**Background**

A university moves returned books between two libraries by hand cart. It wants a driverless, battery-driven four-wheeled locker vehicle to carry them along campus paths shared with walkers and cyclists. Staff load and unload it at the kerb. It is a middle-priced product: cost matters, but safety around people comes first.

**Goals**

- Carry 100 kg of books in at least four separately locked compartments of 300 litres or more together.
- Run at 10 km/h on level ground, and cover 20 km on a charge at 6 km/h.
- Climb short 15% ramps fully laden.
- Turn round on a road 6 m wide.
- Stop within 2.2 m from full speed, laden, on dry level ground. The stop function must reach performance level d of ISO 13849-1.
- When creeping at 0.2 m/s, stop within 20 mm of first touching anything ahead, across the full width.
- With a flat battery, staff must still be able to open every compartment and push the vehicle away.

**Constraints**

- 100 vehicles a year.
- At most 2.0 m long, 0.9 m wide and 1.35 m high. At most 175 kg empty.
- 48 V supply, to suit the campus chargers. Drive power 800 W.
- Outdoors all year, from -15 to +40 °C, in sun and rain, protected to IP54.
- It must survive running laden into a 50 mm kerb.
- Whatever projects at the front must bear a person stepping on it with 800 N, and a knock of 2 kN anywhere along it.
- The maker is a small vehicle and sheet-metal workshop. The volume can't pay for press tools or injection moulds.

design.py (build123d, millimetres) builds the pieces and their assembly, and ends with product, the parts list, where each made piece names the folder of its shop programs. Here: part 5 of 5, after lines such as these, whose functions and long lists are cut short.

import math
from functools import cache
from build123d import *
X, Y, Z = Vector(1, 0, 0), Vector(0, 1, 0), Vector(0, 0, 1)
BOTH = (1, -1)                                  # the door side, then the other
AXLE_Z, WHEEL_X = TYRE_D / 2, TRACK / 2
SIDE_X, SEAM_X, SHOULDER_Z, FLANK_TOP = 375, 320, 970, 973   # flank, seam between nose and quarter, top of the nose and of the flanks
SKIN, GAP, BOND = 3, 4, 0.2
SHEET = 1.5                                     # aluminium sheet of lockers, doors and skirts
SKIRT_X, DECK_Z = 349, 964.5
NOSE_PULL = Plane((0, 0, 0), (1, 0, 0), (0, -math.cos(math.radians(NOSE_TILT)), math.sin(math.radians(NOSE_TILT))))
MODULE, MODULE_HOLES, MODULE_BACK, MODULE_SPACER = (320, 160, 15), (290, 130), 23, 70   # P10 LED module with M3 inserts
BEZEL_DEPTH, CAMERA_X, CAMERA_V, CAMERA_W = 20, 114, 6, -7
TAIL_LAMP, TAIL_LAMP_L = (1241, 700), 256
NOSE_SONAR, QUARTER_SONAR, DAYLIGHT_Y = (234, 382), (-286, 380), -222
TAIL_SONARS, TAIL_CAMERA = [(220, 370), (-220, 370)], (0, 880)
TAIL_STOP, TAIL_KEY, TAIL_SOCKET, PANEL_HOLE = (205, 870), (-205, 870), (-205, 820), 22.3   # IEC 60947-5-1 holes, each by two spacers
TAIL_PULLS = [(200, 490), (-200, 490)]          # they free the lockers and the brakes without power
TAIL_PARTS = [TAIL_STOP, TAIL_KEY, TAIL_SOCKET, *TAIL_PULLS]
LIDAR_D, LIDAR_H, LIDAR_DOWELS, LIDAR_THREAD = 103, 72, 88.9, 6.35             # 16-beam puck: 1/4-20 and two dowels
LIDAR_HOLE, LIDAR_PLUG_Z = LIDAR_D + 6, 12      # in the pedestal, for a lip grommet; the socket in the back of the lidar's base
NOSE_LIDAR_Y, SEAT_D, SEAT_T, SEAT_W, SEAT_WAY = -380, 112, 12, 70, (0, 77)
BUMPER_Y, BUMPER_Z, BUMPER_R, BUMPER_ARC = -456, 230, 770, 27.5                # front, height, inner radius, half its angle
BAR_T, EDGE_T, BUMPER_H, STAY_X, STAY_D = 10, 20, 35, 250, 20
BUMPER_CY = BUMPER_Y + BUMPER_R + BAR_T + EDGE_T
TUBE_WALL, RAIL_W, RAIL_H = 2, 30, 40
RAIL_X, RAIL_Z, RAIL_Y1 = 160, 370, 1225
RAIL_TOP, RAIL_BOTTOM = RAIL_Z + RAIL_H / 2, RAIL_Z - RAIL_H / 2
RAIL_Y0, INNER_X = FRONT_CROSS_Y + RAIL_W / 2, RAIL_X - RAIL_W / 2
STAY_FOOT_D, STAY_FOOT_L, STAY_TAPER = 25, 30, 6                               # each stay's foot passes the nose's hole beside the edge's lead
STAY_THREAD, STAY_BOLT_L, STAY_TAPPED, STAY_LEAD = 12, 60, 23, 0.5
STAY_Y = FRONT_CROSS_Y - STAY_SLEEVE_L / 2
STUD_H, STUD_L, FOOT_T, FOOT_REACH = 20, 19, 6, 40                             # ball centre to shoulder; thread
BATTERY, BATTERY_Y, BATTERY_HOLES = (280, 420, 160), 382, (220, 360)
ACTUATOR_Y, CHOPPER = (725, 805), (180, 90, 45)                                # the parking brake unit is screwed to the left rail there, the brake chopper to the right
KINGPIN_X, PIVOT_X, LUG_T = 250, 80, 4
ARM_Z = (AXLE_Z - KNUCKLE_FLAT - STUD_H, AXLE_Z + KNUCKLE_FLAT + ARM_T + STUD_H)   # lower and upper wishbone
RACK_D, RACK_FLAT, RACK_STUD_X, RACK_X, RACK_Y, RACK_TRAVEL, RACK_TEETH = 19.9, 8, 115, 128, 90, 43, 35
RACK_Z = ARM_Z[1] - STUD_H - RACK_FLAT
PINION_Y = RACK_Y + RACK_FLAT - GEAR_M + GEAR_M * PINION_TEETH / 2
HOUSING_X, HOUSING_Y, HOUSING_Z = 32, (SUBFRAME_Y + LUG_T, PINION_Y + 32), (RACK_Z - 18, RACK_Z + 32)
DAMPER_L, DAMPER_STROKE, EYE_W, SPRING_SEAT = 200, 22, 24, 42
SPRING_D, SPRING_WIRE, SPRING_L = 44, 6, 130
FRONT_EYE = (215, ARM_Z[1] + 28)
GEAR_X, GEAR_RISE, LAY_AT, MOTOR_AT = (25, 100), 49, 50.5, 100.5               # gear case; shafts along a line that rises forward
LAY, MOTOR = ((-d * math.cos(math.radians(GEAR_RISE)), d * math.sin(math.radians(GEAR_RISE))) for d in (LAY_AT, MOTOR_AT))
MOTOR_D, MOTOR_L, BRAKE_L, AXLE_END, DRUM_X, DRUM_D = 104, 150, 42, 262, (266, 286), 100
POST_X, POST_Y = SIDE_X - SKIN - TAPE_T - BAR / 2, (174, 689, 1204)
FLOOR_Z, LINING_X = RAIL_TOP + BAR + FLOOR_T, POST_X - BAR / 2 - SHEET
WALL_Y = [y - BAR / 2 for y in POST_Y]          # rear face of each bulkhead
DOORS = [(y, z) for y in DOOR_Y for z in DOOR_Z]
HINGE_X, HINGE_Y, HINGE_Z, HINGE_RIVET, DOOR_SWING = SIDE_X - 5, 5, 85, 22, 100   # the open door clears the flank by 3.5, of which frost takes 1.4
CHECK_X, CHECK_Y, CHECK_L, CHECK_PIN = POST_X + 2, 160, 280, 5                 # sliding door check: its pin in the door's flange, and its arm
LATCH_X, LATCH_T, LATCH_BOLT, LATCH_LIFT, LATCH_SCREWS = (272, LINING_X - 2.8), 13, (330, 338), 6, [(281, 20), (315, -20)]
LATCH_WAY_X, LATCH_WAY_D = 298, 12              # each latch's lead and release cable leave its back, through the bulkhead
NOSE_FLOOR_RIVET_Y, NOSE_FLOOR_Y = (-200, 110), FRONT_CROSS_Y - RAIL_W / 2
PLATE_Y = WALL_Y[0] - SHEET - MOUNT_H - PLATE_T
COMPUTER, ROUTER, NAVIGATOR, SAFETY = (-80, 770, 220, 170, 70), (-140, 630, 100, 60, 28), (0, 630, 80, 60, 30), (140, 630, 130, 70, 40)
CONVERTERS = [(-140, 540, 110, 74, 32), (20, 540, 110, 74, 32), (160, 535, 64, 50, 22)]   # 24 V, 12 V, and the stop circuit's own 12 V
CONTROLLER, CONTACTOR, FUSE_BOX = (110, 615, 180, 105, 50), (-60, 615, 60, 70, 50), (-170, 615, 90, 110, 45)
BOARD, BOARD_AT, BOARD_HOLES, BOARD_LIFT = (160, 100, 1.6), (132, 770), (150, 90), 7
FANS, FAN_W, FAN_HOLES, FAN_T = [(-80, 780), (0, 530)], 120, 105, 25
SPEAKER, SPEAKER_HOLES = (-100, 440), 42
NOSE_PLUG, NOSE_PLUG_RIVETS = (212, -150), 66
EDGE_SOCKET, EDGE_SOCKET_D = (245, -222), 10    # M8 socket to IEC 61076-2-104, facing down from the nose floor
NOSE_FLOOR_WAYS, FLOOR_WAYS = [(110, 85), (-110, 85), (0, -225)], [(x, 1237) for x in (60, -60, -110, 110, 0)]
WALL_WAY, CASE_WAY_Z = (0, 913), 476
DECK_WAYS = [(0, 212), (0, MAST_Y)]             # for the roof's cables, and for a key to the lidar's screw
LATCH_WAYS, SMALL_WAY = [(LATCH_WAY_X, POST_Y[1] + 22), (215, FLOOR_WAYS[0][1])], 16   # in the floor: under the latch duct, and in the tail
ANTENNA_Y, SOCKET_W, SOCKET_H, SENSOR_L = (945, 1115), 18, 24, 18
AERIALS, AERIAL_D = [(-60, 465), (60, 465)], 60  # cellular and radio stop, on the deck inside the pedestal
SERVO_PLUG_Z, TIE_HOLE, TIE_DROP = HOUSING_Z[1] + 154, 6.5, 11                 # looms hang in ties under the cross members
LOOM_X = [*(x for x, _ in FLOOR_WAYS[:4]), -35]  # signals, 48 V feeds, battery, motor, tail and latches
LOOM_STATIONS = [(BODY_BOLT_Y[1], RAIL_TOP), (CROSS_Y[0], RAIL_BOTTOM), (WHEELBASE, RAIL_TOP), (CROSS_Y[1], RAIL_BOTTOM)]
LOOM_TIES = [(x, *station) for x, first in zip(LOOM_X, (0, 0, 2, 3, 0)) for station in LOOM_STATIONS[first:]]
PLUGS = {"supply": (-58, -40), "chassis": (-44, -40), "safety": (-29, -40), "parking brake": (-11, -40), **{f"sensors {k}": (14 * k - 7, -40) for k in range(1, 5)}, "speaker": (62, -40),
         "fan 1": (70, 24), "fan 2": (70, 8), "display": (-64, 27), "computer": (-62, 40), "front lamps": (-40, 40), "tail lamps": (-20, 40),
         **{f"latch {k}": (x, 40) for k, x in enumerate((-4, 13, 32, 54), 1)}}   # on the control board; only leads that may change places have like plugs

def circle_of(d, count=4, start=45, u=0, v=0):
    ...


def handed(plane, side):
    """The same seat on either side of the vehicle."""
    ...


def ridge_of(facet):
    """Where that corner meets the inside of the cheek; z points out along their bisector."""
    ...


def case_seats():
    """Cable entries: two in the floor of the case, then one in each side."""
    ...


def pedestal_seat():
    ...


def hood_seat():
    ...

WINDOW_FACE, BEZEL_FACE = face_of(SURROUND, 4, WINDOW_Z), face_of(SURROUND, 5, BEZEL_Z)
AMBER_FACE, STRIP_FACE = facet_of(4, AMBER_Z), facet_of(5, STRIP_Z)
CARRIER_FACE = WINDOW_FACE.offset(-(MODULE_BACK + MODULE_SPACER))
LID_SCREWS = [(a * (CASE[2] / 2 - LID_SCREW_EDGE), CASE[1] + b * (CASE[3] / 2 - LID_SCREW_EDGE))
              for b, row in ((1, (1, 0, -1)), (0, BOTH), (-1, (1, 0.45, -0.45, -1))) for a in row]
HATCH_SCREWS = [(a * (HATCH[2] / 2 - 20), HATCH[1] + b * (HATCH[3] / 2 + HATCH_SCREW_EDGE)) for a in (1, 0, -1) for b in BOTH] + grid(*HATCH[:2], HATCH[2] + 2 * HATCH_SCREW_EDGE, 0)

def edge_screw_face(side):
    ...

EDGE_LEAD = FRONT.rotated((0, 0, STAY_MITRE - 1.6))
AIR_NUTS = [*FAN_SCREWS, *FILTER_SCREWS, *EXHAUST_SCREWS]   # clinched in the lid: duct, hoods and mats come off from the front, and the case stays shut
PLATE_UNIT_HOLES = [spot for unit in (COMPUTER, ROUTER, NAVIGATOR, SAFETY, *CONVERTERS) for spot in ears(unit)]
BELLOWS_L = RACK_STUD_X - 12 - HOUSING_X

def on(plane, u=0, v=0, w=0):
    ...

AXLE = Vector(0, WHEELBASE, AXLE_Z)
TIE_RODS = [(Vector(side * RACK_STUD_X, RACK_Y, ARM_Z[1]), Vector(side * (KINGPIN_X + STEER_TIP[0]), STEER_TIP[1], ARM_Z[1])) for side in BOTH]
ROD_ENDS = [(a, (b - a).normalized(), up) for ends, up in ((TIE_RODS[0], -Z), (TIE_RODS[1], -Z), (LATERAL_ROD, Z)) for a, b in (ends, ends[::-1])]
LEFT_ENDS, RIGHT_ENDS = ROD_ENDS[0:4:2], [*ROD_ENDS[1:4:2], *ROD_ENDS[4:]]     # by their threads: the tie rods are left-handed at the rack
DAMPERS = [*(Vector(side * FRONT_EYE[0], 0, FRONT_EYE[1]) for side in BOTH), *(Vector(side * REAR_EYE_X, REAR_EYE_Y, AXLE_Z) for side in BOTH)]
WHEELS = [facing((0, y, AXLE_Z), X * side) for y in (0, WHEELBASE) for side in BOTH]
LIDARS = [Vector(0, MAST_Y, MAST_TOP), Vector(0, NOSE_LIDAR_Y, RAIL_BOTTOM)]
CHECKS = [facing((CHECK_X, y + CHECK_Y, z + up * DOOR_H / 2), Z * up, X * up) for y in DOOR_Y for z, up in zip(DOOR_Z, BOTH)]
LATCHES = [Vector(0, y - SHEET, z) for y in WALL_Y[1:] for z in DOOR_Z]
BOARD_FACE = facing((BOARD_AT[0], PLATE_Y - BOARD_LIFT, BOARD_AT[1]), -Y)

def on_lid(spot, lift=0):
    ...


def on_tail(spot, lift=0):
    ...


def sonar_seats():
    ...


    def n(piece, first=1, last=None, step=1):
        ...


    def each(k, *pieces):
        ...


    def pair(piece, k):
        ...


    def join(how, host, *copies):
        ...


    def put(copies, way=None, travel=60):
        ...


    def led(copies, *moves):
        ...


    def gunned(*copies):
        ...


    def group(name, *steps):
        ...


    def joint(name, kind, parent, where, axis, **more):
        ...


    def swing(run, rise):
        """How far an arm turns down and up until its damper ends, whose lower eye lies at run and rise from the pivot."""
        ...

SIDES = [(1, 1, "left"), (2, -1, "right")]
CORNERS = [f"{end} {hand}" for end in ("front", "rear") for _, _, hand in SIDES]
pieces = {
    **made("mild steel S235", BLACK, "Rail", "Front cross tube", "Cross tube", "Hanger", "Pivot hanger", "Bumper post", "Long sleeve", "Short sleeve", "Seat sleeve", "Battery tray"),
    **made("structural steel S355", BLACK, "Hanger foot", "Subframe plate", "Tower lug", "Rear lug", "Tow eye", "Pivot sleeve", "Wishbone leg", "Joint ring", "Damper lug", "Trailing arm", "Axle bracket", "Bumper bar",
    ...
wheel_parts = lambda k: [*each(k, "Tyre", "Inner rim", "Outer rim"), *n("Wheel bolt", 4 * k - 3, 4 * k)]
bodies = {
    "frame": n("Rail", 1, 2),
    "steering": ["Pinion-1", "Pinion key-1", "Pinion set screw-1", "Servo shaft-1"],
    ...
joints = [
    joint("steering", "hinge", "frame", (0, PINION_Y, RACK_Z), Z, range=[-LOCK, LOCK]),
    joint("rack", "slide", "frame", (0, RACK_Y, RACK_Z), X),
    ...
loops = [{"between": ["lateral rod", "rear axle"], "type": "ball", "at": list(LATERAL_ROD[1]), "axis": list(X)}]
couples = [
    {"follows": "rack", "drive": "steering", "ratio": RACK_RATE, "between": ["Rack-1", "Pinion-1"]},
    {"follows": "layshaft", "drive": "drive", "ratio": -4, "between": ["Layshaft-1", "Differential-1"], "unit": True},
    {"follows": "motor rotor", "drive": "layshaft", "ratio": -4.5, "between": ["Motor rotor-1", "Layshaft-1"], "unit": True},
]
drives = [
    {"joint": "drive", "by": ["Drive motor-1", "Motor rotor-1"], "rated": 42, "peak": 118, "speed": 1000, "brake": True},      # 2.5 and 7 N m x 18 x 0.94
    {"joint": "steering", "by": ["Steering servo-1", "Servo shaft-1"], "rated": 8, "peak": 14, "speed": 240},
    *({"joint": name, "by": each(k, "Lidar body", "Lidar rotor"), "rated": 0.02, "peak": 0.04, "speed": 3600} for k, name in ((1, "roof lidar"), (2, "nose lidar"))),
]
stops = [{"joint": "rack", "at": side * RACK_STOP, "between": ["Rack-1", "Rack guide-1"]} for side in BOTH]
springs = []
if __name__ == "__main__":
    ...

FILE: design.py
    for k, side, hand in SIDES:
        lower, upper, knuckle, rod = (f"{hand} {part}" for part in ("lower wishbone", "upper wishbone", "knuckle", "tie rod"))
        for name, w in ((lower, 2 * k - 1), (upper, 2 * k)):
            bodies[name] = [*each(w, "Pivot sleeve", "Joint ring", "Ball joint socket", "Circlip"), *pair("Wishbone leg", w), *pair("Pivot bush", w)]
        bodies[upper] += [*pair("Damper lug", k), *each(2 * k - 1, "Damper eye ball", "Damper bolt", "Damper nut")]
        bodies[knuckle] = [*each(k, "Knuckle", "Rod end stud", "Bearing spacer", "Hub washer", "Hub nut", "Stud nut"), *pair("Arm screw", k), *pair("Ball joint stud", k), *pair("Hub bearing inner ring", k), f"{hand.title()} steering arm-1"]
        bodies[rod] = each(k, "Tie rod", "Rod end", "Jam nut", "Left-hand rod end", "Left-hand jam nut")
        bodies[f"front {hand} wheel"] = [f"Front hub-{k}", *pair("Hub bearing outer ring", k), *wheel_parts(k)]
        bodies[f"rear {hand} wheel"] = [f"{hand.title()} half shaft-1", *each(k, "Rear hub", "Hub key", "Axle bearing inner ring"), *each(k + 2, "Hub washer", "Hub nut"), *wheel_parts(k + 2)]
        joints += [
            joint(upper, "hinge", "frame", (side * PIVOT_X, 0, ARM_Z[1]), -Y * side, range=swing(FRONT_EYE[0] - PIVOT_X, FRONT_EYE[1] - ARM_Z[1])),
            joint(lower, "hinge", "frame", (side * PIVOT_X, 0, ARM_Z[0]), -Y * side),
            joint(knuckle, "ball", upper, (side * KINGPIN_X, 0, ARM_Z[1]), Z),
            joint(rod, "ball", "rack", TIE_RODS[k - 1][0], ROD_ENDS[2 * k - 2][1]),
            joint(f"front {hand} wheel", "hinge", knuckle, (side * WHEEL_X, 0, AXLE_Z), X),
            joint(f"rear {hand} wheel", "hinge", "rear axle", AXLE + X * side * WHEEL_X, X),
        ]
        loops += [{"between": [knuckle, lower], "type": "ball", "at": [side * KINGPIN_X, 0, ARM_Z[0]], "axis": list(Z)},
                  {"between": [rod, knuckle], "type": "ball", "at": list(TIE_RODS[k - 1][1]), "axis": list(Z)}]
        couples.append({"follows": f"rear {hand} wheel", "drive": "drive", "ratio": 1, "between": [f"{hand.title()} half shaft-1", "Differential-1"], "unit": True})
        springs.append({"copy": f"Bellows-{k}", "from": ["frame", [side * HOUSING_X, RACK_Y, RACK_Z]], "to": ["rack", [side * (HOUSING_X + BELLOWS_L), RACK_Y, RACK_Z]]})
    for k, (corner, eye, carrier) in enumerate(zip(CORNERS, DAMPERS, ("left upper wishbone", "right upper wishbone", "rear axle", "rear axle")), 1):
        damper, rod, kind = f"{corner} damper", f"{corner} damper rod", "hinge" if k < 3 else "ball"
        bodies[damper], bodies[rod] = n("Damper body", k), each(k, "Damper rod", "Bump rubber")
        joints += [joint(damper, kind, carrier, eye, Y), joint(rod, "slide", damper, eye + Z * 100, Z)]
        loops.append({"between": [rod, "frame"], "at": list(eye + Z * DAMPER_L), "axis": list(Y), **({"type": "ball"} if k > 2 else {})})
        springs.append({"copy": f"Coil spring-{k}", "from": [damper, list(eye + Z * SPRING_SEAT)], "to": [rod, list(eye + Z * (SPRING_SEAT + SPRING_L))]})
    for k, ((y, z), latch) in enumerate(zip(DOORS, LATCHES), 1):
        bodies[f"door {k}"] = [*each(k, "Door", "Door liner", "Striker"), *pair("Striker rivet", k), *pair("Hinge door leaf", k)]
        bodies[f"latch {k}"], bodies[f"check {k}"] = n("Latch bolt", k), each(k, "Check arm", "Check clip")
        joints += [joint(f"latch {k}", "slide", "frame", latch + Vector(sum(LATCH_BOLT) / 2, -6, 11), Z, range=[0, LATCH_LIFT]),
                   joint(f"door {k}", "hinge", "frame", (HINGE_X, y + HINGE_Y, z), -Z, range=[0, DOOR_SWING], after={f"latch {k}": LATCH_LIFT}, holds_by="hand"),
                   joint(f"check {k}", "hinge", f"door {k}", CHECKS[k - 1].origin, Z)]
        loops.append({"between": ["frame", f"check {k}"], "type": "slot", "at": list(on(CHECKS[k - 1], 0, CHECK_L, 4.5).position), "axis": list(Z), "along": list(Y)})
        stops.append({"joint": f"door {k}", "at": DOOR_SWING, "between": each(k, "Check arm", "Check track")})
        drives.append({"joint": f"latch {k}", "by": each(k, "Latch case", "Latch bolt"), "rated": 10, "peak": 20, "speed": 100})

    # ---- Joins. Steel is MIG welded, aluminium and the bumper's stainless stays TIG; beads are dressed flush where a sheet lies on them.
    # Flanks, roof and electronics case lie on foam tape. Sensors, cleats, quarter brackets and the seams of lockers and nose are bedded in polyurethane; ABS to ABS, hinges, bosses and shelf ribs take acrylic adhesive.
    # Every nut that is turned is a lock nut or a jam nut, and every screw that ends in a tapped hole or a fixed nut goes in with thread lock.
    TIE_HOSTS = dict(zip(LOOM_STATIONS, ("Floor bearer-2", "Cross tube-1", "Floor bearer-3", "Cross tube-2")))
    joins = [
        *join("weld", "Front cross tube-1", *n("Bumper post", 1, 2), *n("Seat sleeve", 1, 4)), *join("weld", "Hanger-1", "Rail-2", "Hanger foot-2"),
        *join("weld", "Pivot hanger-1", *each(1, "Cross tube", "Hanger foot", "Pivot lug", "Left brace", "Right brace")),
        *join("weld", "Bumper bar-1", *n("Bumper stay", 1, 2)), *join("glue", "Bumper bar-1", "Safety edge-1"),
        *join("press", "Rack housing-1", *n("Rack bush", 1, 2)), *join("press", "Joint ring-5", "Pillow socket-1"),
        *join("glue", "Deck-1", "Roof tape-1", *n("Satellite antenna", 1, 2), "Cellular antenna-1", "Radio stop antenna-1", *n("Shoulder seal", 1, 2)),
        *join("glue", "Roof-1", "Pedestal-1", "Roof tape-1", *n("Roof batten", 1, 2)), *join("glue", "Roof tape-1", *n("Roof batten", 1, 2)),
        *join("glue", "Nose panel-1", "Display surround-1"), *join("glue", "Display surround-1", "Display window-1", "Camera bezel-1"),
        *join("glue", "Nose panel-1", *n("Ultrasonic sensor", 1, 2)), *join("glue", "Tail panel-1", *n("Ultrasonic sensor", 11, 12), "Camera-2"),
        *join("glue", "Camera bezel-1", "Camera-1"), *join("glue", "Display surround-1", "Daylight sensor-1"),
        *join("press", "Middle bulkhead-1", *n("Latch nut", 1, 4)), *join("press", "Rear bulkhead-1", *n("Latch nut", 5, 8), *n("Power unit nut", 1, 6)),
        *join("press", "Nose floor-1", *n("Speaker nut", 1, 2), *n("Hood nut", 1, 2), *n("Seat nut", 1, 2), *n("Grommet", 1, 3)), *join("press", "Cargo floor-1", *n("Grommet", 4, 8), *n("Small grommet", 1, 2)),
        *join("press", "Deck-1", *n("Grommet", 9, 10)), *join("press", "Front bulkhead-1", "Grommet-11"), *join("press", "Electronics case-1", *n("Grommet", 12, 15)),
        *join("press", "Electronics plate-1", *n("Board standoff", 1, 4), *n("Unit nut", 1, len(PLATE_UNIT_HOLES))), *join("press", "Electronics lid-1", *n("Fan nut", 1, len(AIR_NUTS))),
        *join("glue", "Electronics case-1", "Case tape-1", "Lid seal-1"), *join("glue", "Front bulkhead-1", "Case tape-1"),
        *join("stake", "Electronics case-1", *n("Lid nut", 1, len(LID_SCREWS))), *join("press", "Pedestal-1", "Lidar seal-1", "Grommet-16"),
        *join("stake", "Tail panel-1", *n("Hatch nut", 1, len(HATCH_SCREWS))), *join("glue", "Tail panel-1", "Hatch seal-1"),
        *join("glue", "Shelf-1", "Shelf rib-1"), *join("glue", "Rear shelf-1", "Shelf rib-2"),
        *([f"Cable tie-{k}", TIE_HOSTS[y, z], "snap"] for k, (_, y, z) in enumerate(LOOM_TIES, 1)),
    ]
    for k, side, hand in SIDES:
        flank_panel, quarter, cheek, sill = (f"{hand.title()} {part}-1" for part in ("flank", "quarter", "cheek", "sill"))
        posts, beds = n("Post", 3 * k - 2, 3 * k), [*n("Glue bed", 3 * k - 2, 3 * k), *n("Glue bed", 3 * k + 4, 3 * k + 6)]
        joins += [
            *join("weld", f"Rail-{k}", "Front cross tube-1", *n("Cross tube", 1, 2), *n("Subframe plate", 1, 2), *pair("Tower lug", k), *pair("Rear lug", k), f"Tow eye-{k}", f"{hand.title()} brace-1"),
            *join("weld", f"Base rail-{k}", *n("Floor bearer", 1, 5), *posts), *join("weld", f"Top rail-{k}", *posts, *n("Roof bow", 1, 3), *n("Mast bow", 1, 2)),
            *join("weld", f"Trailing arm-{k}", "Joint ring-5", *each(k, "Axle bracket", "Axle lug")), *join("weld", f"Roof bow-{k + 1}", f"Header-{k}"),
            *([lug, leg, "weld"] for lug, leg in zip(pair("Damper lug", k), pair("Wishbone leg", 2 * k)[::side])),
            *join("press", f"Front hub-{k}", *pair("Hub bearing outer ring", k)), *join("stake", f"Mast bow-{k}", *pair("Mast nut", k)),
            *join("glue", f"Flank tape-{k}", flank_panel, *each(k, "Base rail", "Top rail"), *posts),
            *join("glue", flank_panel, *each(k, "Tail lens", "Tail light"), *pair("Sill boss", k + 3)), *join("glue", sill, *n("Sill boss", 3 * k - 2, 3 * k)),
            *join("glue", quarter, *each(k, "Quarter seam", "Amber lens", "Corner strip", "Indicator light", "Running light"), *beds[3:]),
            *([bed, lap, "glue"] for bed, lap in zip(beds, (*pair("Nose cleat", k), f"Brow cleat-{k}", *n("Quarter bracket", 3 * k - 2, 3 * k)))),
            *join("glue", "Nose panel-1", f"Nose seam-{k}", *beds[:3]), *join("glue", cheek, *each(k, "Nose seam", "Quarter seam")), *join("glue", *each(k, "Air filter", "Filter seal")),
            *join("glue", quarter, f"Ultrasonic sensor-{k + 2}"), *join("glue", flank_panel, *n("Ultrasonic sensor", 3 * k + 2, 3 * k + 4)),
            *join("press", cheek, *pair("Peg grommet", k)), *join("press", f"Skirt-{k}", *n("Small grommet", 3 * k, 3 * k + 2)),
            *join("weld", f"Rail-{k}", *n("Long sleeve", 4 * k - 3, 4 * k), *n("Short sleeve", 4 * k - 3, 4 * k)), *join("weld", f"Bumper post-{k}", f"Stay sleeve-{k}"),
        ]
    for k in range(1, 5):
        joins += [*join("weld", f"Pivot sleeve-{k}", *pair("Wishbone leg", k)), *join("weld", f"Joint ring-{k}", *pair("Wishbone leg", k)),
                  *join("press", f"Pivot sleeve-{k}", *pair("Pivot bush", k)), *join("press", f"Joint ring-{k}", f"Ball joint socket-{k}"),
                  *join("glue", f"Door-{k}", f"Door liner-{k}", *pair("Hinge door leaf", k)), *join("glue", f"Locker front-{(k + 1) // 2}", f"Door seal-{k}"), *join("glue", *each(k, "Latch case", "Latch seal"))]

    # ---- Order of assembly
    def wishbone(w, side):
        up, legs, bushes = Z if w % 2 else -Z, pair("Wishbone leg", w), pair("Pivot bush", w)
        return group(f"wishbone {w}", put(f"Pivot sleeve-{w}"), put(legs, X * side), put(f"Joint ring-{w}", X * side), *([] if w % 2 else [put(pair("Damper lug", w // 2), Z)]),
                     put(bushes[0], Y), put(bushes[1], -Y), put(f"Pivot tube-{w}", Y, 120), put(each(w, "Ball joint socket", "Ball joint stud"), up), put(f"Circlip-{w}", -up))

    def link(name, rod, *ends):
        """Each end is its number, and whether it is left-handed."""
        steps = []
        for k, left in ends:
            way = -(LEFT_ENDS if left else RIGHT_ENDS)[k - 1][1]
            jam, *ball = (f"Left-hand {copy.lower()}" if left else copy for copy in each(k, "Jam nut", "Rod end", "Rod end stud"))
            steps += [put(jam, way), put(ball, way)]
        return group(name, put(rod), *steps)

    def damper_unit(k):
        return [*each(k, "Damper body", "Damper rod", "Bump rubber", "Coil spring"), *pair("Damper eye ball", k)]

    def front_corner(k, side, hand):
        out, bearing = X * side, lambda b: each(b, "Hub bearing outer ring", "Hub bearing inner ring")
        return [
            wishbone(2 * k - 1, side), wishbone(2 * k, side),
            group(f"{hand} hub", put(f"Front hub-{k}"), put(bearing(2 * k - 1), -out), put(f"Bearing spacer-{k}", out), put(bearing(2 * k), out)),
            group(f"{hand} corner", put(f"Knuckle-{k}"), put(f"{hand.title()} steering arm-1", Z), put(pair("Arm screw", k), Z), put(f"@wishbone {2 * k - 1}", -Z), put(f"@wishbone {2 * k}", Z),
                  put(f"@{hand} hub", out, 90), put(f"Hub washer-{k}", out), put(f"Hub nut-{k}", out)),
            put(f"@{hand} corner", out, 250), put(pair("Pivot bolt", k), Y, 140), put(pair("Pivot nut", k), -Y),
            put(damper_unit(k), out, 200), put(pair("Damper bolt", k), -Y), put(pair("Damper nut", k), Y, 25),
        ]

    def locker_bay(k):
        return [put(each(k, "Locker front", "Side lining"), -Y, 1100), put(n("Lining rivet", 6 * k - 5, 6 * k - 3), -X), put(n("Lining rivet", 6 * k - 2, 6 * k), X),
                group(f"shelf {k}", put(("Shelf-1", "Rear shelf-1")[k - 1]), put(f"Shelf rib-{k}", -Z)), put(f"@shelf {k}", -Y, 1100), put(n("Shelf rivet", 4 * k - 1, 4 * k), -Y),
                *(step for d in (2 * k - 1, 2 * k) for step in (group(f"latch {d}", put(each(d, "Latch case", "Latch bolt")), put(f"Latch seal-{d}", X)), put(f"@latch {d}", -Y))),
                put(n("Latch screw", 4 * k - 3, 4 * k), -Y)]

    def sensors(first, last):
        return [put(f"Ultrasonic sensor-{k}", sonar_seats()[k - 1].z_dir) for k in range(first, last + 1)]

    def body_side(k, side, hand):
        out = X * side
        return [group(f"{hand} flank", put(f"{hand.title()} flank-1"), put(f"Tail lens-{k}", out), put([f"Tail light-{k}", *pair("Sill boss", k + 3)], -out), *sensors(3 * k + 2, 3 * k + 4)),
                put(f"Flank tape-{k}", out), put(f"@{hand} flank", out, 100), led(pair("Flank screw", k), -out * 120, -Z * 300),
                group(f"{hand} sill", put(f"{hand.title()} sill-1"), put(n("Sill boss", 3 * k - 2, 3 * k), -out)),
                put(f"@{hand} sill", out), put(n("Sill screw", 3 * k - 2, 3 * k), -out, 100)]

    def hung_door(k):
        out = CHECKS[k - 1].z_dir
        return [group(f"door {k}", put(f"Door-{k}"), put(each(k, "Check arm", "Check track", "Check detent"), out), put(f"Check clip-{k}", -X), put(each(k, "Door liner", "Striker"), -X), put(pair("Striker rivet", k), Y)),
                {**put(f"@door {k}", X, 80), "aside": {f"Latch bolt-{k}": [0, 0, LATCH_LIFT]}}, put(pair("Check rivet", k), out)]

    def quarter_unit(k, side, hand):
        amber, strip = (handed(face, side).z_dir for face in (AMBER_FACE, STRIP_FACE))
        return group(f"{hand} quarter", put(f"{hand.title()} quarter-1"), put(f"Indicator light-{k}", -amber), put(f"Running light-{k}", -strip), *sensors(k + 2, k + 2))

    def cheek_unit(k, side, hand):
        out = X * side
        return group(f"{hand} cheek", put(f"{hand.title()} cheek-1"), put(f"Cheek nut-{k}", Z), put(pair("Peg grommet", k), Y), put([*pair("Nose cleat", k), f"Brow cleat-{k}"], -out),
                     put(n("Cleat rivet", 6 * k - 5, 6 * k), out), put(n("Quarter bracket", 3 * k - 2, 3 * k), out), put(n("Bracket rivet", 6 * k - 5, 6 * k), -out),
                     gunned(*n("Glue bed", 3 * k - 2, 3 * k)))

    TRANSAXLE = [*each(1, "Transaxle case", "Differential", "Layshaft", "Left half shaft", "Right half shaft", "Drive motor", "Motor rotor", "Motor brake"),
                 *(c for k in (1, 2) for c in each(k, "Axle bearing outer ring", "Axle bearing inner ring", "Brake shoes"))]
    order = [
        # ladder frame
        put("Front cross tube-1"), put(n("Rail", 1, 2), Y), put(n("Cross tube", 1, 2), Z), put(n("Subframe plate", 1, 2), -Z), put(["Hanger-1", "Pivot hanger-1", *n("Bumper post", 1, 2)], -Z),
        put([*n("Hanger foot", 1, 2), *n("Tow eye", 1, 2)], -Z), put(n("Tower lug", 1, 4), Z), put(pair("Rear lug", 1), X), put(pair("Rear lug", 2), -X),
        put("Pivot lug-1", Y), put("Left brace-1", X), put("Right brace-1", -X),
        put([*n("Long sleeve", 1, 8), *n("Seat sleeve", 1, 4)], Z), put(n("Short sleeve", 1, 4), X), put(n("Short sleeve", 5, 8), -X), put(n("Stay sleeve", 1, 2), -Y),
        # front axle and steering
        *(step for side in SIDES for step in front_corner(*side)),
        group("servo", put(["Steering servo-1", "Servo shaft-1"]), put("Pinion key-1", X), put("Pinion-1", -Z), put("Pinion set screw-1", -X)),
        group("steering gear", put("Rack housing-1"), put("Rack bush-1", X), put("Rack bush-2", -X), put("Rack-1", X, 200), put("Rack guide-1", -Y),
              put("Bellows-1", X, 110), put("Bellows-2", -X, 110), put("@servo", Z), put(n("Servo screw", 1, 4), Z)),
        put("@steering gear", Y, 150), put(n("Housing bolt", 1, 4), -Y, 30),
        *(step for k, _, hand in SIDES for step in (link(f"{hand} tie rod", f"Tie rod-{k}", (k, True), (k, False)), put(f"@{hand} tie rod", Z, 50), put(f"Stud nut-{k}", -Z))),
        # rear axle
        group("trailing frame", put("Joint ring-5"), put("Trailing arm-1", Y), put("Trailing arm-2", Y), put(n("Axle bracket", 1, 2), Y), put("Axle lug-1", X), put("Axle lug-2", -X),
              put(["Pillow socket-1", "Pillow ball-1"], Z), put("Circlip-5", -Z)),
        group("rear axle", put(TRANSAXLE), led("@trailing frame", -Y * 4, -Z * 150), put(n("Axle screw", 1, 4), -Y, 30), put("Rod bracket-1", Z), put(n("Axle screw", 5, 6), Z),
              *(step for k, side, _ in SIDES for step in (put(f"Hub key-{k}", Y * side), *(put(c, X * side, 90) for c in (f"Rear hub-{k}", *each(k + 2, "Hub washer", "Hub nut")))))),
        led("@rear axle", Y * FOOT_REACH, -Z * 250), put("Pillow bolt-1", Z, 70), put("Pillow nut-1", -Z),
        link("lateral rod", "Lateral rod-1", (3, False), (4, False)), put("@lateral rod", -Z, 100), put(n("Stud nut", 3, 4), Z),
        *(led(damper_unit(k + 2), X * side * 32, -Y * 150) for k, side, _ in SIDES), put(n("Damper bolt", 5, 7, 2), -Y), put(n("Damper bolt", 6, 8, 2), Y), put(n("Damper nut", 5, 6), -Y),
        put("Parking brake unit-1", Z), put("Brake chopper-1", -X), put(n("Brake unit screw", 1, 4), X),
        # battery and nose floor
        group("battery", put("Battery tray-1"), put("Battery-1", Z, 260), put(n("Battery screw", 1, 4), -Z)), put("@battery", -Z, 300),
        *(step for k, side, _ in SIDES for step in (put(pair("Tray bolt", k), X * side), put(pair("Tray nut", k), -X * side))),
        group("nose floor", put("Nose floor-1"), put([*n("Speaker nut", 1, 2), *n("Hood nut", 1, 2)], Y), put(n("Wheel liner", 1, 2), -Z), put([*n("Front liner rivet", 1, 4), *n("Seat nut", 1, 2), *n("Grommet", 1, 3)], Z),
              put(["Speaker-1", "Lidar hood-1"], -Y), put([*n("Speaker screw", 1, 2), *n("Hood screw", 1, 2)], -Y), put(["Nose socket-1", "Nose plug-1"], Z), put(n("Socket rivet", 1, 2), Z),
              put("Edge socket-1", -Z), put("Edge socket nut-1", Z)),
        put("@nose floor", Z, 200), put(n("Floor rivet", 1, 4), Z),
        # cargo body
        group("rear bulkhead", put("Rear bulkhead-1"), put(n("Latch nut", 5, 8), Y), put(n("Power unit nut", 1, 6), -Y)),
        group("middle bulkhead", put("Middle bulkhead-1"), put(n("Latch nut", 1, 4), Y), put("Latch duct-1", Y), put(n("Duct rivet", 1, 4), -Y)),
        group("upper frame", put(n("Floor bearer", 1, 5)), put("Base rail-1", X), put("Base rail-2", -X), put(n("Post", 1, 6), Z), put(n("Top rail", 1, 2), Z), put([*n("Roof bow", 1, 3), *n("Mast bow", 1, 2)], Z),
              put(n("Header", 1, 2), -Z), put(n("Wheel liner", 3, 4), -Z, 260), put(n("Rear liner rivet", 1, 4), -Z), put(n("Body spacer", 1, 8), Z),
              *(put(each(k, "Hinge post leaf", "Hinge door leaf"), X) for k in range(1, 9)), put(n("Hinge rivet", 1, 16), Y),
              put("Cargo floor-1", Y, 1150), put([*n("Grommet", 4, 8), *n("Small grommet", 1, 2), *n("Mast nut", 1, 4)], Z)),
        put("@upper frame", Z, 400), put(n("Body bolt", 1, 8), Z, 90),
        led("@rear bulkhead", -Y * 40, X * 800), put(n("Bulkhead rivet", 9, 12), -Y), put(n("Tail spacer", 1, 6), Y), put(n("Tail screw", 1, 6), -Y), *locker_bay(2),
        led("@middle bulkhead", -Y * 60, X * 800), put([*n("Bulkhead rivet", 5, 8), *n("Shelf rivet", 5, 6)], -Y), *locker_bay(1),
        group("case", put("Electronics case-1"), put([*n("Lid nut", 1, len(LID_SCREWS)), "Lid seal-1"], -Y), put("Case tape-1", Y), *(put(f"Grommet-{k}", seat.z_dir) for k, seat in enumerate(case_seats(), 12))),
        group("front bulkhead", put("Front bulkhead-1"), put(["Grommet-11", *n("Rubber mount", 1, 6), *n("Nose peg", 1, 4)], -Y), put(n("Mount washer", 1, 6), Y), put([*n("Mount screw", 1, 6), *n("Peg screw", 1, 4)], Y)),
        led("@front bulkhead", -Y * 8, Z * 50, -Y * 100), put([*n("Bulkhead rivet", 1, 4), *n("Shelf rivet", 1, 2)], -Y, 150),
        led("Roof duct-1", Y * 25, Z * 120), put(n("Duct rivet", 5, 6), -Y), led("@case", -Y * 8, Z * 30, -Y * 100),
        # doors, before deck and skirts close in their checks' rivets. A fixture on the frame sets each door while it is bonded to its hinges
        put(n("Door seal", 1, 4), X), *(step for k in range(1, 5) for step in hung_door(k)),
        put("Deck-1", Z), put([*n("Deck rivet", 1, 6), *n("Grommet", 9, 10), *n("Satellite antenna", 1, 2), "Cellular antenna-1", "Radio stop antenna-1", *n("Shoulder seal", 1, 2)], Z),
        group("mast", put("Lidar mast-1"), put(each(1, "Lidar body", "Lidar window", "Lidar rotor"), Z), put("Roof lidar screw-1", -Z)),
        put("@mast", Z), put(n("Mast screw", 1, 4), Z),
        # electrics
        put(n("Cable tie", 1, len(LOOM_TIES)), -Z, 15),
        group("electronics", put("Electronics plate-1"), put([*n("Board standoff", 1, 4), *n("Unit nut", 1, len(PLATE_UNIT_HOLES))], Y), put(each(1, "Computer", "Router", "Inertial unit", "Safety controller", "Converter 24 V", "Converter 12 V", "Safety converter", "Control board"), -Y),
              put([*n("Unit screw", 1, len(PLATE_UNIT_HOLES)), *n("Board screw", 1, 4)], -Y)),
        put("@electronics", -Y, 130), put(n("Mount nut", 1, 6), -Y, 120),
        group("lid", put("Electronics lid-1"), put(n("Fan nut", 1, len(AIR_NUTS)), Y), put(n("Fan", 1, 2), -Y), put(n("Fan screw", 1, 4), -Y)),
        led("@lid", -Y * 5, Z * 26, -Y * 100), put(n("Lid screw", 1, len(LID_SCREWS)), -Y),
        *(step for k in (1, 2) for step in (group(f"filter {k}", put(f"Air filter-{k}"), put(f"Filter seal-{k}", Y)), put(f"@filter {k}", -Y))), put(n("Filter screw", 1, 4), -Y),
        put("Exhaust duct-1", -Y), put(n("Exhaust screw", 1, 4), -Y),
        put(each(1, "Motor controller", "Contactor", "Fuse box"), Y), put(n("Power unit screw", 1, 6), Y),
        # nose, built on the bench. For the filters and the electronics the bumper comes off and then the nose, each by two screws and one plug; the lidar stays
        group("surround", put("Display surround-1"), put("Display window-1", -WINDOW_FACE.z_dir), put("Camera bezel-1", -BEZEL_FACE.z_dir, 20), put("Camera-1", BEZEL_FACE.z_dir), put("Daylight sensor-1", hood_seat().z_dir)),
        *(cheek_unit(*side) for side in SIDES),
        group("display", put("LED module-1"), *(put(c, -WINDOW_FACE.z_dir) for c in (n("Module spacer", 1, 4), "Display carrier-1", n("Module screw", 1, 4))),
              put("@left cheek", X), put("@right cheek", -X), put(pair("Carrier rivet", 1), X), put(pair("Carrier rivet", 2), -X)),
        *(quarter_unit(*side) for side in SIDES),
        group("nose", put("Nose panel-1"), put("@surround", -NOSE_PULL.z_dir, 400), *sensors(1, 2), put("@display", -NOSE_PULL.z_dir, 500),
              gunned(*n("Glue bed", 7, 12)), put("@left quarter", X), put("@right quarter", -X), gunned(*n("Nose seam", 1, 2), *n("Quarter seam", 1, 2)),
              *(put(f"{lens}-{k}", handed(ridge_of(face), side).z_dir) for lens, face in (("Amber lens", AMBER_FACE), ("Corner strip", STRIP_FACE)) for k, side, _ in SIDES)),
        group("nose lidar", put("Lidar seat-1"), put(each(2, "Lidar body", "Lidar window", "Lidar rotor"), Z), put("Nose lidar screw-1", -Z)),
        put("@nose lidar", -Y, 150), put(n("Seat screw", 1, 2), -Z, 80),
        put("@nose", -Y, 600), put(n("Nose screw", 1, 2), -Z, 200),
        group("bumper", put("Bumper bar-1"), put(n("Bumper stay", 1, 2), Y), put("Safety edge-1", -Y), *(put(f"Edge screw-{k}", edge_screw_face(side).z_dir) for k, side, _ in SIDES)),
        # the edge's plug goes through the nose's hole ahead of the stay, and is screwed in from below. The stay bolts take 110 N m, on faces that are free of powder
        put("@bumper", -Y, 150), put(n("Stay bolt", 1, 2), Y, STAY_BOLT_L + 3), put("Edge plug-1", -Z, 30),
        # skirts
        put(n("Skirt", 1, 2), -Z, 120), *(put([*n("Skirt rivet", 3 * k - 2, 3 * k), *n("Tab rivet", 3 * k - 2, 3 * k)], X * side) for k, side, _ in SIDES),
        *(put(n("Small grommet", 3 * k, 3 * k + 2), -X * side) for k, side, _ in SIDES),
        *(led(n("Skirt strut", 3 * k - 2, 3 * k), -X * side * 5, -Z * 250) for k, side, _ in SIDES), put(n("Strut rivet", 1, 6), -Z, 250),
        # wheels, flanks, roof and tail
        *(step for k, wheel in enumerate(WHEELS, 1) for step in (put(wheel_parts(k)[:3], wheel.z_dir, 150), put(wheel_parts(k)[3:], wheel.z_dir))),
        *(step for side in SIDES for step in body_side(*side)),
        group("roof", put("Roof-1"), put(n("Roof batten", 1, 2), -Z), put("Roof tape-1", -Z)), put("@roof", Z, 260),
        group("pedestal", put("Pedestal-1"), put("Lidar seal-1", Z), put("Grommet-16", pedestal_seat().z_dir)), put("@pedestal", Z, 240),
        group("tail", put("Tail panel-1"), *sensors(11, 12), put(["Camera-2", "Key switch-1", "Charge socket-1", "Release pull-1", "Freewheel pull-1"], Y), put(["Stop button body-1", "Stop button head-1"], Y),
              put(n("Panel nut", 1, len(TAIL_PARTS)), -Y), put([*n("Hatch nut", 1, len(HATCH_SCREWS)), "Hatch seal-1"], Y)),
        put("@tail", Y), put(n("Tail screw", 7, 12), Y),
        # the tail stays on from here: its leads are plugged in and its release cables hooked on through the hatch
        put("Tail hatch-1", Y), put(n("Hatch screw", 1, len(HATCH_SCREWS)), Y),
    ]

    # ---- Electrics
    # 48 V, battery, 50 A peak: fuse box (60 A, switched by the key) > contactor > motor controller > drive motor, all 6 mm2; contactor > fuse of 10 A > steering servo.
    # Braking gives back 1.5 kW at most. The brake chopper hangs on the motor controller's own 48 V terminals, and burns what a full, cold or cut-off battery doesn't take.
    # 48 V, fuse box, 10 A: the three converters, 5 A with all on. The charge socket feeds the fuse box (15 A).
    # 24 V, converter, 6 A: computer, whose 12 V outputs feed lidars and router through their Ethernet leads; cameras and inertial unit hang on its USB.
    # 12 V, converter, 20 A: control board, 9.3 A with all on behind its fuse of 10 A. The board feeds the LED module, switches latches, lamps, fans, speaker and
    # parking brake, and reads the LIN sensors. Each lead that takes 12 V from it has its own resettable fuse, which trips below what contact, track and lead bear.
    # 12 V, safety converter, 2.5 A: safety controller, contactor coil and motor brake, 1.5 A, and nothing else.
    # Stop circuit: stop button, radio stop and the freewheel pull's switch have two channels each, and the safety edge an 8k2 end resistor; each has its own lead and
    # coded socket on the safety controller, which trips when one opens or is shorted. It opens the motor controller's enables at once, which brakes at 2.2 m/s2 while
    # the steering holds, and follows that ramp on both wheel encoders. At 0.2 m/s and below, or within 0.15 s if the speed doesn't fall, it drops the contactor, which cuts
    # both drives, and the motor brake, which gives 2.7 m/s2: from 2.8 m/s the stop takes 1.8 m, or 1.9 m with no braking from the motor. It reads the contactor's
    # mirror contact, and stays out until it is reset; it can't be reset while the freewheel pull is out. While only the edge is pressed, a reset gives back all but
    # the forward enable, so the vehicle can back off.
    # Speed: the safety controller trips above 0.2 m/s, from which the motor brake takes 7 of the edge's 20 mm, unless the computer's two pulsed channels say that
    # the lidars' field is clear the way it goes. That field is 300 wider than the body on each side, and 1 m longer than the stop: 3 m at full speed. The board gives
    # its forward or reverse request only while the sonars at that end and its corners see nothing within 300; in reverse the limit is 0.5 m/s.
    # The charger's plug ties the socket's inhibit pin to minus, and the motor controller's inhibit input reads that.
    # CAN runs from the computer through board, servo and motor controller to the battery's BMS, with 120 ohms in both ends, and a TVS array at both of the board's sockets.
    # The nose's leads part at one plug, with a loop that lets the nose stand 300 off, and the safety edge's at a plug under the nose floor.
    # Each part in the tail has its own plug, within reach of the hatch. No lead lies bare in a locker.
    def lead(d, *spots, finish="black rubber"):
        """A cable along straight runs, rounded at each corner. A spot on a moving body is (body, spot)."""
        spots = [(s[0], Vector(s[1])) if isinstance(s, tuple) and isinstance(s[0], str) else ("frame", Vector(s)) for s in spots]
        runs = [b[1] - a[1] for a, b in zip(spots, spots[1:])]
        through = [(*spots[0], runs[0])]
        for k, ((body, spot), a, b) in enumerate(zip(spots[1:], runs, runs[1:])):
            cut = min(5 * d, a.length * (0.9 if k == 0 else 0.48), b.length * (0.9 if k == len(runs) - 2 else 0.48))
            through += [(body, spot - a.normalized() * cut, a), (body, spot + b.normalized() * cut, b)]
        through.append((*spots[-1], runs[-1]))
        return {"d": d, "finish": finish, "through": [[body, list(spot), list(way.normalized())] for body, spot, way in through]}

    def board_plug(name, out=66):
        spot = on(BOARD_FACE, *PLUGS[name], BOARD[2] + 1).position
        return [spot, spot - Y * out]

    def front_plug(case, dx, out=54):
        spot = Vector(case[0] + dx, PLATE_Y - SOCKET_H, case[1] - (case[3] + SOCKET_W) / 2)
        return [spot, spot - Y * out]

    def rear_plug(case, dx, z=490):
        spot = Vector(case[0] + dx, WALL_Y[2] + SOCKET_H / 2, case[1] - case[3] / 2 - SOCKET_W)
        return [spot, Vector(spot.X, spot.Y, z)]

    def down(way, k, top=445, bottom=RAIL_BOTTOM - TIE_DROP):
        """Through the grommets at a way in the floor: at the k-th of eight places round it, or in its middle."""
        x, y = way if k is None else circle_of(18, 8, 0, *way)[k]
        return [Vector(x, y, top), Vector(x, y, bottom)]

    def to_nose(side, k):
        """Out through a side of the electronics case, and forward past the damper."""
        y, z = circle_of(17, 7, 0, NOSE_FLOOR_WAYS[0][1], CASE_WAY_Z)[k]
        return [Vector(side * 228, y, z), Vector(side * 295, y, z), Vector(side * 280, -50, z)]

    def to_socket(k):
        """From the case to the nose's socket."""
        x, z = circle_of(16, 7, 0, NOSE_PLUG[0], PLUG_Z)[k]
        return [*to_nose(1, k), Vector(x, NOSE_PLUG[1] + 65, z), Vector(x, NOSE_PLUG[1] + 18, z)]

    def from_plug(k):
        """From the nose's plug, round the service loop."""
        u, v = circle_of(16, 8, 0)[k]
        x, y = NOSE_PLUG
        return [Vector(*spot) + Vector(u, 0, v) for spot in ((x, y - 42, PLUG_Z), (x, y - 90, PLUG_Z), (x - 70, y - 90, 480), (x - 70, -60, 540), (x - 70, -60, 660))]

    def loom(lane, k=None, first=0, last=3):
        """Back through the ties of a loom under the floor, at the k-th place in it."""
        dx, dz = (0, 0) if k is None else (circle_of(9, 4, 0) if lane == 1 else circle_of(10.5, 7, 90))[k]
        return [Vector(LOOM_X[lane] + dx, y + dy, z - TIE_DROP + dz) for y, z in LOOM_STATIONS[first:last + 1] for dy in (-45, 45)]

    def to_tail(way, k, place):
        """Down out of the case, back under the floor, and up into the tail."""
        return [*down(way, k, 465), *loom(4, place), *back(down(FLOOR_WAYS[4], place))]

    def to_roof(k):
        """From the case through the front bulkhead and the roof duct, and up into the pedestal."""
        u, v = circle_of(15, 5, 90)[k]
        return [Vector(u, y, z) for y, z in ((64, WALL_WAY[1] + v), (DECK_WAYS[0][1] - v, WALL_WAY[1] + v), (DECK_WAYS[0][1] - v, 988 + v), (400, 988 + v))]

    def from_latch(k, dx):
        """Out of a latch's back; from the middle bulkhead, down its duct and through the floor."""
        start = LATCHES[k - 1] + Vector(LATCH_WAY_X + dx, 6, 0)
        bend = Vector(start.X, LATCH_WAYS[k > 2][1] + (2 if k % 2 else -2), start.Z)
        return [start, bend, *([Vector(bend.X, bend.Y, 380 if dx < 0 else 322)] if k < 3 else [])]

    def behind_tail(spot, depth=36):
        return [Vector(spot[0], FLOOR_WAYS[0][1], spot[1]), on_tail(spot, -depth).position]

    def sonar_tail(k, out=20):
        seat = sonar_seats()[k - 1]
        return [seat.origin - seat.z_dir * SENSOR_L, seat.origin - seat.z_dir * (SENSOR_L + out)]

    def lamp_tail(face, side):
        start, bend = (on(face, u, 0, -SKIN - 3).position for u in (11, 19))
        return [Vector(side * x, y, start.Z) for x, y in ((start.X, start.Y), (bend.X, bend.Y), (bend.X, -140), (260, -140))]

    back = reversed
    AXLE_SPOT = lambda x, y, z: ("rear axle", AXLE + Vector(x, y, z))
    POWER, BOWDEN, PLUG_Z = {"finish": "orange plastic"}, {"finish": "red plastic"}, RAIL_TOP + SHEET + 15
    NOSE_LEFT, NOSE_RIGHT, NOSE_MIDDLE = NOSE_FLOOR_WAYS
    camera = on(BEZEL_FACE, CAMERA_X, CAMERA_V, CAMERA_W - SKIN - SENSOR_L).position
    roof_plug, nose_plug = (spot + Vector(0, LIDAR_D / 2 - 6, LIDAR_PLUG_Z) for spot in LIDARS)
    edge_lead = [(Pos(0, BUMPER_CY, BUMPER_Z) * on(EDGE_LEAD, w=BUMPER_R + w)).position for w in (BAR_T, -18)]
    cables = [
        # power
        lead(12, *((LOOM_X[2], y, 275) for y in (BATTERY_Y + BATTERY[1] / 2 + 16, 660)), (LOOM_X[2], 760, RAIL_TOP - TIE_DROP), *loom(2, first=2)[1:], *back(down(FLOOR_WAYS[2], None)), *back(rear_plug(FUSE_BOX, -15, 500)), **POWER),
        lead(9, *rear_plug(FUSE_BOX, 28), *back(rear_plug(CONTACTOR, -14)), **POWER),
        lead(9, *rear_plug(CONTACTOR, 14), *back(rear_plug(CONTROLLER, -70)), **POWER),
        lead(12, *rear_plug(CONTROLLER, 0, 505), *down(FLOOR_WAYS[3], None), loom(3, first=3)[0] - Y * 20, (0, 1060, 270), AXLE_SPOT(-60, 50, MOTOR[1]), AXLE_SPOT(-60, MOTOR[0] + MOTOR_D / 2 - 2, MOTOR[1]), **POWER),
        lead(5, *rear_plug(CONTROLLER, -25), *down(FLOOR_WAYS[0], 0, bottom=270), (70, 1120, 240), AXLE_SPOT(70, 70, 30), AXLE_SPOT(70, 40, 30)),
        lead(6, *front_plug(CONVERTERS[0], -10, 35), *down(NOSE_RIGHT, 0, 465), *loom(1, 2), *back(down(FLOOR_WAYS[1], 4)), *back(rear_plug(FUSE_BOX, 4)), **POWER),
        lead(6, (-20, PINION_Y, SERVO_PLUG_Z), (LOOM_X[1], PINION_Y, SERVO_PLUG_Z), *loom(1, 0), *back(down(FLOOR_WAYS[1], 0)), *back(rear_plug(FUSE_BOX, 17)), **POWER),
        lead(6, *rear_plug(CONTACTOR, 0, 472), *back(rear_plug(FUSE_BOX, -30, 472)), **POWER),
        lead(6, *front_plug(CONVERTERS[0], -35, 60), *back(front_plug(CONVERTERS[1], -40, 60)), **POWER),
        lead(6, *front_plug(CONVERTERS[1], -20, 66), *back(front_plug(CONVERTERS[2], -14, 66)), **POWER),
        lead(6, *((x, ACTUATOR_Y[1] + 35, 335) for x in (-RAIL_X - RAIL_W / 2, LOOM_X[1])), *loom(1, 3, first=2), *back(down(FLOOR_WAYS[1], 6)), *back(rear_plug(CONTROLLER, -78, 480)), **POWER),   # brake chopper
        *(lead(d, on_tail(spot, -36).position, (spot[0] + dx, WALL_Y[2] + 22, spot[1]), (spot[0] + dx, WALL_Y[2] + 22, FUSE_BOX[1] + FUSE_BOX[3] / 2)) for d, spot, dx in ((7, TAIL_SOCKET, 0), (4, TAIL_KEY, 15))),
        lead(5, *front_plug(CONVERTERS[0], 35), *back(front_plug(COMPUTER, -10))),
        lead(6, *front_plug(CONVERTERS[1], 40), *back(board_plug("supply"))),
        lead(4, *front_plug(CONVERTERS[2], 14, 30), *back(front_plug(SAFETY, 40, 30))),
        # display, computer and its sensors
        lead(5, *board_plug("display", 60), *to_socket(1)), lead(5, *from_plug(0), *(on(CARRIER_FACE, 40, -20, w).position for w in (-40, MODULE_SPACER))),
        lead(4, *front_plug(COMPUTER, -90), *to_socket(6)), lead(4, *from_plug(1), *(on(CARRIER_FACE, -40, -20, w).position for w in (-40, MODULE_SPACER))),
        lead(4, *front_plug(COMPUTER, 95), *back(board_plug("computer"))),
        lead(5, *front_plug(COMPUTER, -50), *back(front_plug(ROUTER, -5))),
        lead(4, *front_plug(COMPUTER, 80), *back(front_plug(NAVIGATOR, -25))),
        lead(4, *front_plug(COMPUTER, 65, 40), *to_socket(2)), lead(4, *from_plug(2), camera - BEZEL_FACE.z_dir * 50, camera),
        lead(6, *front_plug(COMPUTER, 30, 64), *to_roof(0)[:3], (0, 330, 1000), *(on(pedestal_seat(), w=w).position for w in (-40, 30)), roof_plug + Y * 60, roof_plug),
        lead(6, *front_plug(COMPUTER, -72), *to_nose(-1, 3), *down(NOSE_MIDDLE, 4, 450, 315), (0, NOSE_LIDAR_Y + 80, 315), (0, NOSE_LIDAR_Y + 78, nose_plug.Z), nose_plug),
        lead(4, *front_plug(COMPUTER, 48), *to_tail(NOSE_RIGHT, 1, 3), *behind_tail(TAIL_CAMERA, SENSOR_L)),
        *(lead(3, *front_plug(NAVIGATOR, 15 + 8 * side), *to_roof(k), (10 * side, 470, DECK_Z + 6), (10 * side, 560, DECK_Z + 6), (70 * side, 700, DECK_Z + 6), (70 * side, y, DECK_Z + 6), (45 * side, y, DECK_Z + 6))
          for side, k, y in zip(BOTH, (3, 2), ANTENNA_Y)),
        *(lead(3, *front_plug(ROUTER, dx), *to_roof(k)[:3], (x, 340, DECK_Z + 10), (x, y - AERIAL_D / 2 + 1, DECK_Z + 10)) for (x, y), dx, k in zip(AERIALS, (-35, -22), (1, 4))),
        # drives and brakes
        lead(4, *board_plug("chassis"), *down(NOSE_LEFT, 3, 465, SERVO_PLUG_Z), (55, PINION_Y, SERVO_PLUG_Z), (20, PINION_Y, SERVO_PLUG_Z)),
        lead(4, (0, PINION_Y + 20, SERVO_PLUG_Z), (0, 170, SERVO_PLUG_Z), *loom(0, 0), *back(down(FLOOR_WAYS[0], 5)), *back(rear_plug(CONTROLLER, -45))),
        lead(4, *rear_plug(CONTROLLER, -51, 500), *down(FLOOR_WAYS[1], 1), *back(loom(1, 1, first=2)), (LOOM_X[1], 760, RAIL_TOP - TIE_DROP), *((-85, y, 275) for y in (640, BATTERY_Y + BATTERY[1] / 2 + 16))),   # BMS
        lead(4, *front_plug(SAFETY, -10), *down(NOSE_LEFT, 2, 465), *loom(0, 1), *back(down(FLOOR_WAYS[0], 3)), *back(rear_plug(CONTACTOR, 7, 500))),
        lead(4, *front_plug(SAFETY, -20), *down(NOSE_LEFT, 4, 465), *loom(0, 2, last=1), (-30, 740, 325), (-146, 765, 265), AXLE_SPOT(-146, -150, MOTOR[1]), AXLE_SPOT(-146, MOTOR[0] - 44, MOTOR[1])),
        lead(5, *board_plug("parking brake"), *down(NOSE_LEFT, 1, 465), *loom(0, 4, last=1), *((x, sum(ACTUATOR_Y) / 2, RAIL_Z - 8) for x in (LOOM_X[0] + 4, INNER_X - 48))),
        *(lead(5, (INNER_X - 24 + 10 * side, ACTUATOR_Y[1] + 20, RAIL_Z - 8), (INNER_X - 24 + 10 * side, 1000, RAIL_Z - 18), (side * 110, 1100, 270), AXLE_SPOT(side * 235, 130, 50), AXLE_SPOT(side * 235, 25, 35), AXLE_SPOT(side * AXLE_END, 25, 35))
          for side in BOTH),                    # Bowden cables of the drum brakes
        # stop circuit: requests, radio stop, lidar field, wheel encoders, freewheel switch, stop button, enables, charge inhibit, safety edge to its socket and from its plug
        lead(5, *board_plug("safety"), *back(front_plug(SAFETY, 0, 40))),
        lead(4, *front_plug(SAFETY, -40, 60), *back(front_plug(ROUTER, 30, 60))),
        lead(4, *front_plug(SAFETY, -50, 45), *back(front_plug(COMPUTER, 12, 45))),
        lead(4, *front_plug(SAFETY, -30), *down(NOSE_LEFT, 7, 465), *loom(0, 6, last=2), (55, 1090, 340), (55, 1090, 240), AXLE_SPOT(55, 70, 30), AXLE_SPOT(55, 40, 30)),
        lead(4, *front_plug(SAFETY, 30), *to_tail(NOSE_RIGHT, 7, None), (-110, FLOOR_WAYS[0][1] + 14, 505), *behind_tail((TAIL_PULLS[1][0], TAIL_PULLS[1][1] + 5))),
        lead(5, *front_plug(SAFETY, 10), *to_tail(NOSE_LEFT, 5, 0), (0, 1237, 760), *behind_tail(TAIL_STOP)),
        lead(4, *front_plug(SAFETY, 20), *down(NOSE_LEFT, None, 465), *loom(0, 5), *back(down(FLOOR_WAYS[0], 1)), *back(rear_plug(CONTROLLER, -35))),
        lead(3, *back(behind_tail(TAIL_SOCKET)), (-10, 1225, 740), (-10, 1225, 510), *back(rear_plug(CONTROLLER, -57, 510))),
        lead(3, *front_plug(SAFETY, 50), *to_nose(1, 5), *down(EDGE_SOCKET, None, 450, RAIL_TOP + 12)),
        lead(3, *down(EDGE_SOCKET, None, RAIL_TOP - 32, 310), (170, -230, 290), (170, -300, 250), (STAY_X - 12.5, STAY_Y - STAY_FOOT_L, BUMPER_Z), (STAY_X - 12.5, -353, BUMPER_Z), *back(edge_lead)),
        # lamps, latches, fans and speaker
        lead(3, *board_plug("tail lamps"), *to_tail(NOSE_RIGHT, 2, 1), (290, TAIL_LAMP[0], 530), (290, *TAIL_LAMP), (SIDE_X - SKIN - 6, *TAIL_LAMP)),
        lead(3, *((side * (SIDE_X - SKIN - 6), TAIL_LAMP[0], TAIL_LAMP[1] + 20) for side in BOTH)),   # the left tail light feeds the right one
        lead(5, *board_plug("front lamps", 72), *to_socket(0)),
        *(lead(3, *from_plug(k + (side < 0)), *back(lamp_tail(face, side))) for face, k in ((AMBER_FACE, 4), (STRIP_FACE, 6)) for side in BOTH),
        *(lead(3, *board_plug(f"latch {k}"), *down(NOSE_RIGHT, 3 + k, 465), *loom(4, 3 + k, last=1), (LOOM_X[4], from_latch(k, 2)[-1].Y, 322), *back(from_latch(k, 2))) for k in (1, 2)),
        *(lead(3, *board_plug(f"latch {k}"), *to_tail(NOSE_RIGHT, way, place), (265, 1237, 515), *back(from_latch(k, 2))) for k, way, place in ((3, 6, 6), (4, None, 2))),
        *(lead(3, *board_plug(f"fan {k}", 72), *(on_lid((x, z + FAN_W / 2 - 4), w).position for w in (-18, 5))) for k, (x, z) in enumerate(FANS, 1)),
        lead(3, *board_plug("speaker"), *to_nose(1, 4), *((SPEAKER[0], NOSE_FLOOR_Y + y, SPEAKER[1]) for y in (110, 27))),
        # sheathed release cables, from the pulls in the tail to the four latches, the motor brake's lever and the parking brake
        *(lead(3, *from_latch(k, -2), *((230 + 3 * k, y, 380) for y in (780, 1150)), *((LATCH_WAYS[1][0] + 4 * k - 6, LATCH_WAYS[1][1], z) for z in (380, 440)), *behind_tail(TAIL_PULLS[0]), **BOWDEN) for k in (1, 2)),
        *(lead(3, *from_latch(k, -2), (235, 1237, 520), *behind_tail(TAIL_PULLS[0]), **BOWDEN) for k in (3, 4)),
        lead(4, *back(behind_tail(TAIL_PULLS[1])), *down(FLOOR_WAYS[2], 3, bottom=300), (-205, 1090, 290), *(AXLE_SPOT(x, MOTOR[0] + 70, MOTOR[1]) for x in (-205, GEAR_X[0] - MOTOR_L - 28)), **BOWDEN),
        lead(4, *back(behind_tail(TAIL_PULLS[1])), *down(FLOOR_WAYS[1], 2, bottom=315), (INNER_X - 24, 1100, 315), *((INNER_X - 24, y, RAIL_Z + 8) for y in (900, ACTUATOR_Y[1] + 20)), **BOWDEN),
        # the LIN bus runs from sensor to sensor: through the nose, along each flank, and across the tail
        lead(3, *board_plug("sensors 4"), *to_socket(3)), lead(3, *from_plug(3), *(hood_seat().origin - hood_seat().z_dir * w for w in (50, SENSOR_L))),
        lead(3, *(hood_seat().origin - hood_seat().z_dir * w for w in (SENSOR_L, 45)), (0, -170, 880), (0, -190, 600), (NOSE_SONAR[0], -298, 500), *back(sonar_tail(1))),
        lead(3, *sonar_tail(1), *((side * 180, -298, 485) for side in BOTH), *back(sonar_tail(2))),
        *(lead(3, *sonar_tail(k), (side * 245, -294, 430), *((side * x, -205, 490) for x in (290, 335)), (side * 332, -255, 420), *back(sonar_tail(k + 2, 12))) for k, side, _ in SIDES),
        *(lead(3, *board_plug(f"sensors {k}", 60), *down(way, 6 - 3 * (side < 0), 465, 335), (side * 200, 150, 335), *back(sonar_tail(3 * k + 2, 145))) for (k, side, _), way in zip(SIDES, NOSE_FLOOR_WAYS)),
        *(lead(3, *sonar_tail(3 * k + 2, 28), *back(sonar_tail(3 * k + 3, 28))) for k in (1, 2)),
        lead(3, *board_plug("sensors 3"), *down(NOSE_LEFT, 0, 465), *loom(0, 3), (120, 1250, 345), *back(sonar_tail(11, 30))),
        lead(3, *sonar_tail(11, 20), *back(sonar_tail(12, 20))),
        *(lead(3, *sonar_tail(k + 10, 25), *back(sonar_tail(3 * k + 4, 35))) for k in (1, 2)),
    ]

    product = {
        "name": "Campus book-carrying robot vehicle",
        "yearly": 100,
        "pieces": pieces, "bodies": bodies, "joins": joins, "joints": joints, "loops": loops, "couples": couples, "stops": stops, "springs": springs, "drives": drives,
        "bends": [each(k, *names) for k in range(1, 5) for names in (("Bump rubber", "Damper body"), ("Check detent", "Check arm"))],
        "rolls": {"along": [0, -1, 0], "wheels": [[f"{corner} wheel", f"Tyre-{k}"] for k, corner in enumerate(CORNERS, 1)], "driven_by": "rear left wheel"},   # both rear wheels drive
        "tools": [{"on": "Cargo floor-1", "at": [0, POST_Y[1], FLOOR_Z], "payload_kg": 100}],
        "carries": [{"on": ["Cargo floor-1"], "newtons": 500}, {"on": ["Shelf-1", "Rear shelf-1"], "newtons": 500}],
        "cables": cables,
        "order": order,
        "show": [
            {"move": {"drive": 200, "roof lidar": 720, "nose lidar": 720}, "seconds": 1.4},
            {"move": {"steering": 180}, "seconds": 0.6}, {"move": {"steering": -180}, "seconds": 0.9}, {"move": {"steering": 0, "drive": 260}, "seconds": 0.7},
            *({"move": {f"{part} {k}": to for k in range(1, 5)}, "light": True, "seconds": seconds} for part, to, seconds in (("latch", LATCH_LIFT, 0.2), ("door", 90, 1.2), ("door", 0, 1), ("latch", 0, 0.2))),
        ],
        "spec": {"grams": 150000, "size": [None, 800, 1200], "volts": 48, "watts": 800, "ip": 54},
    }
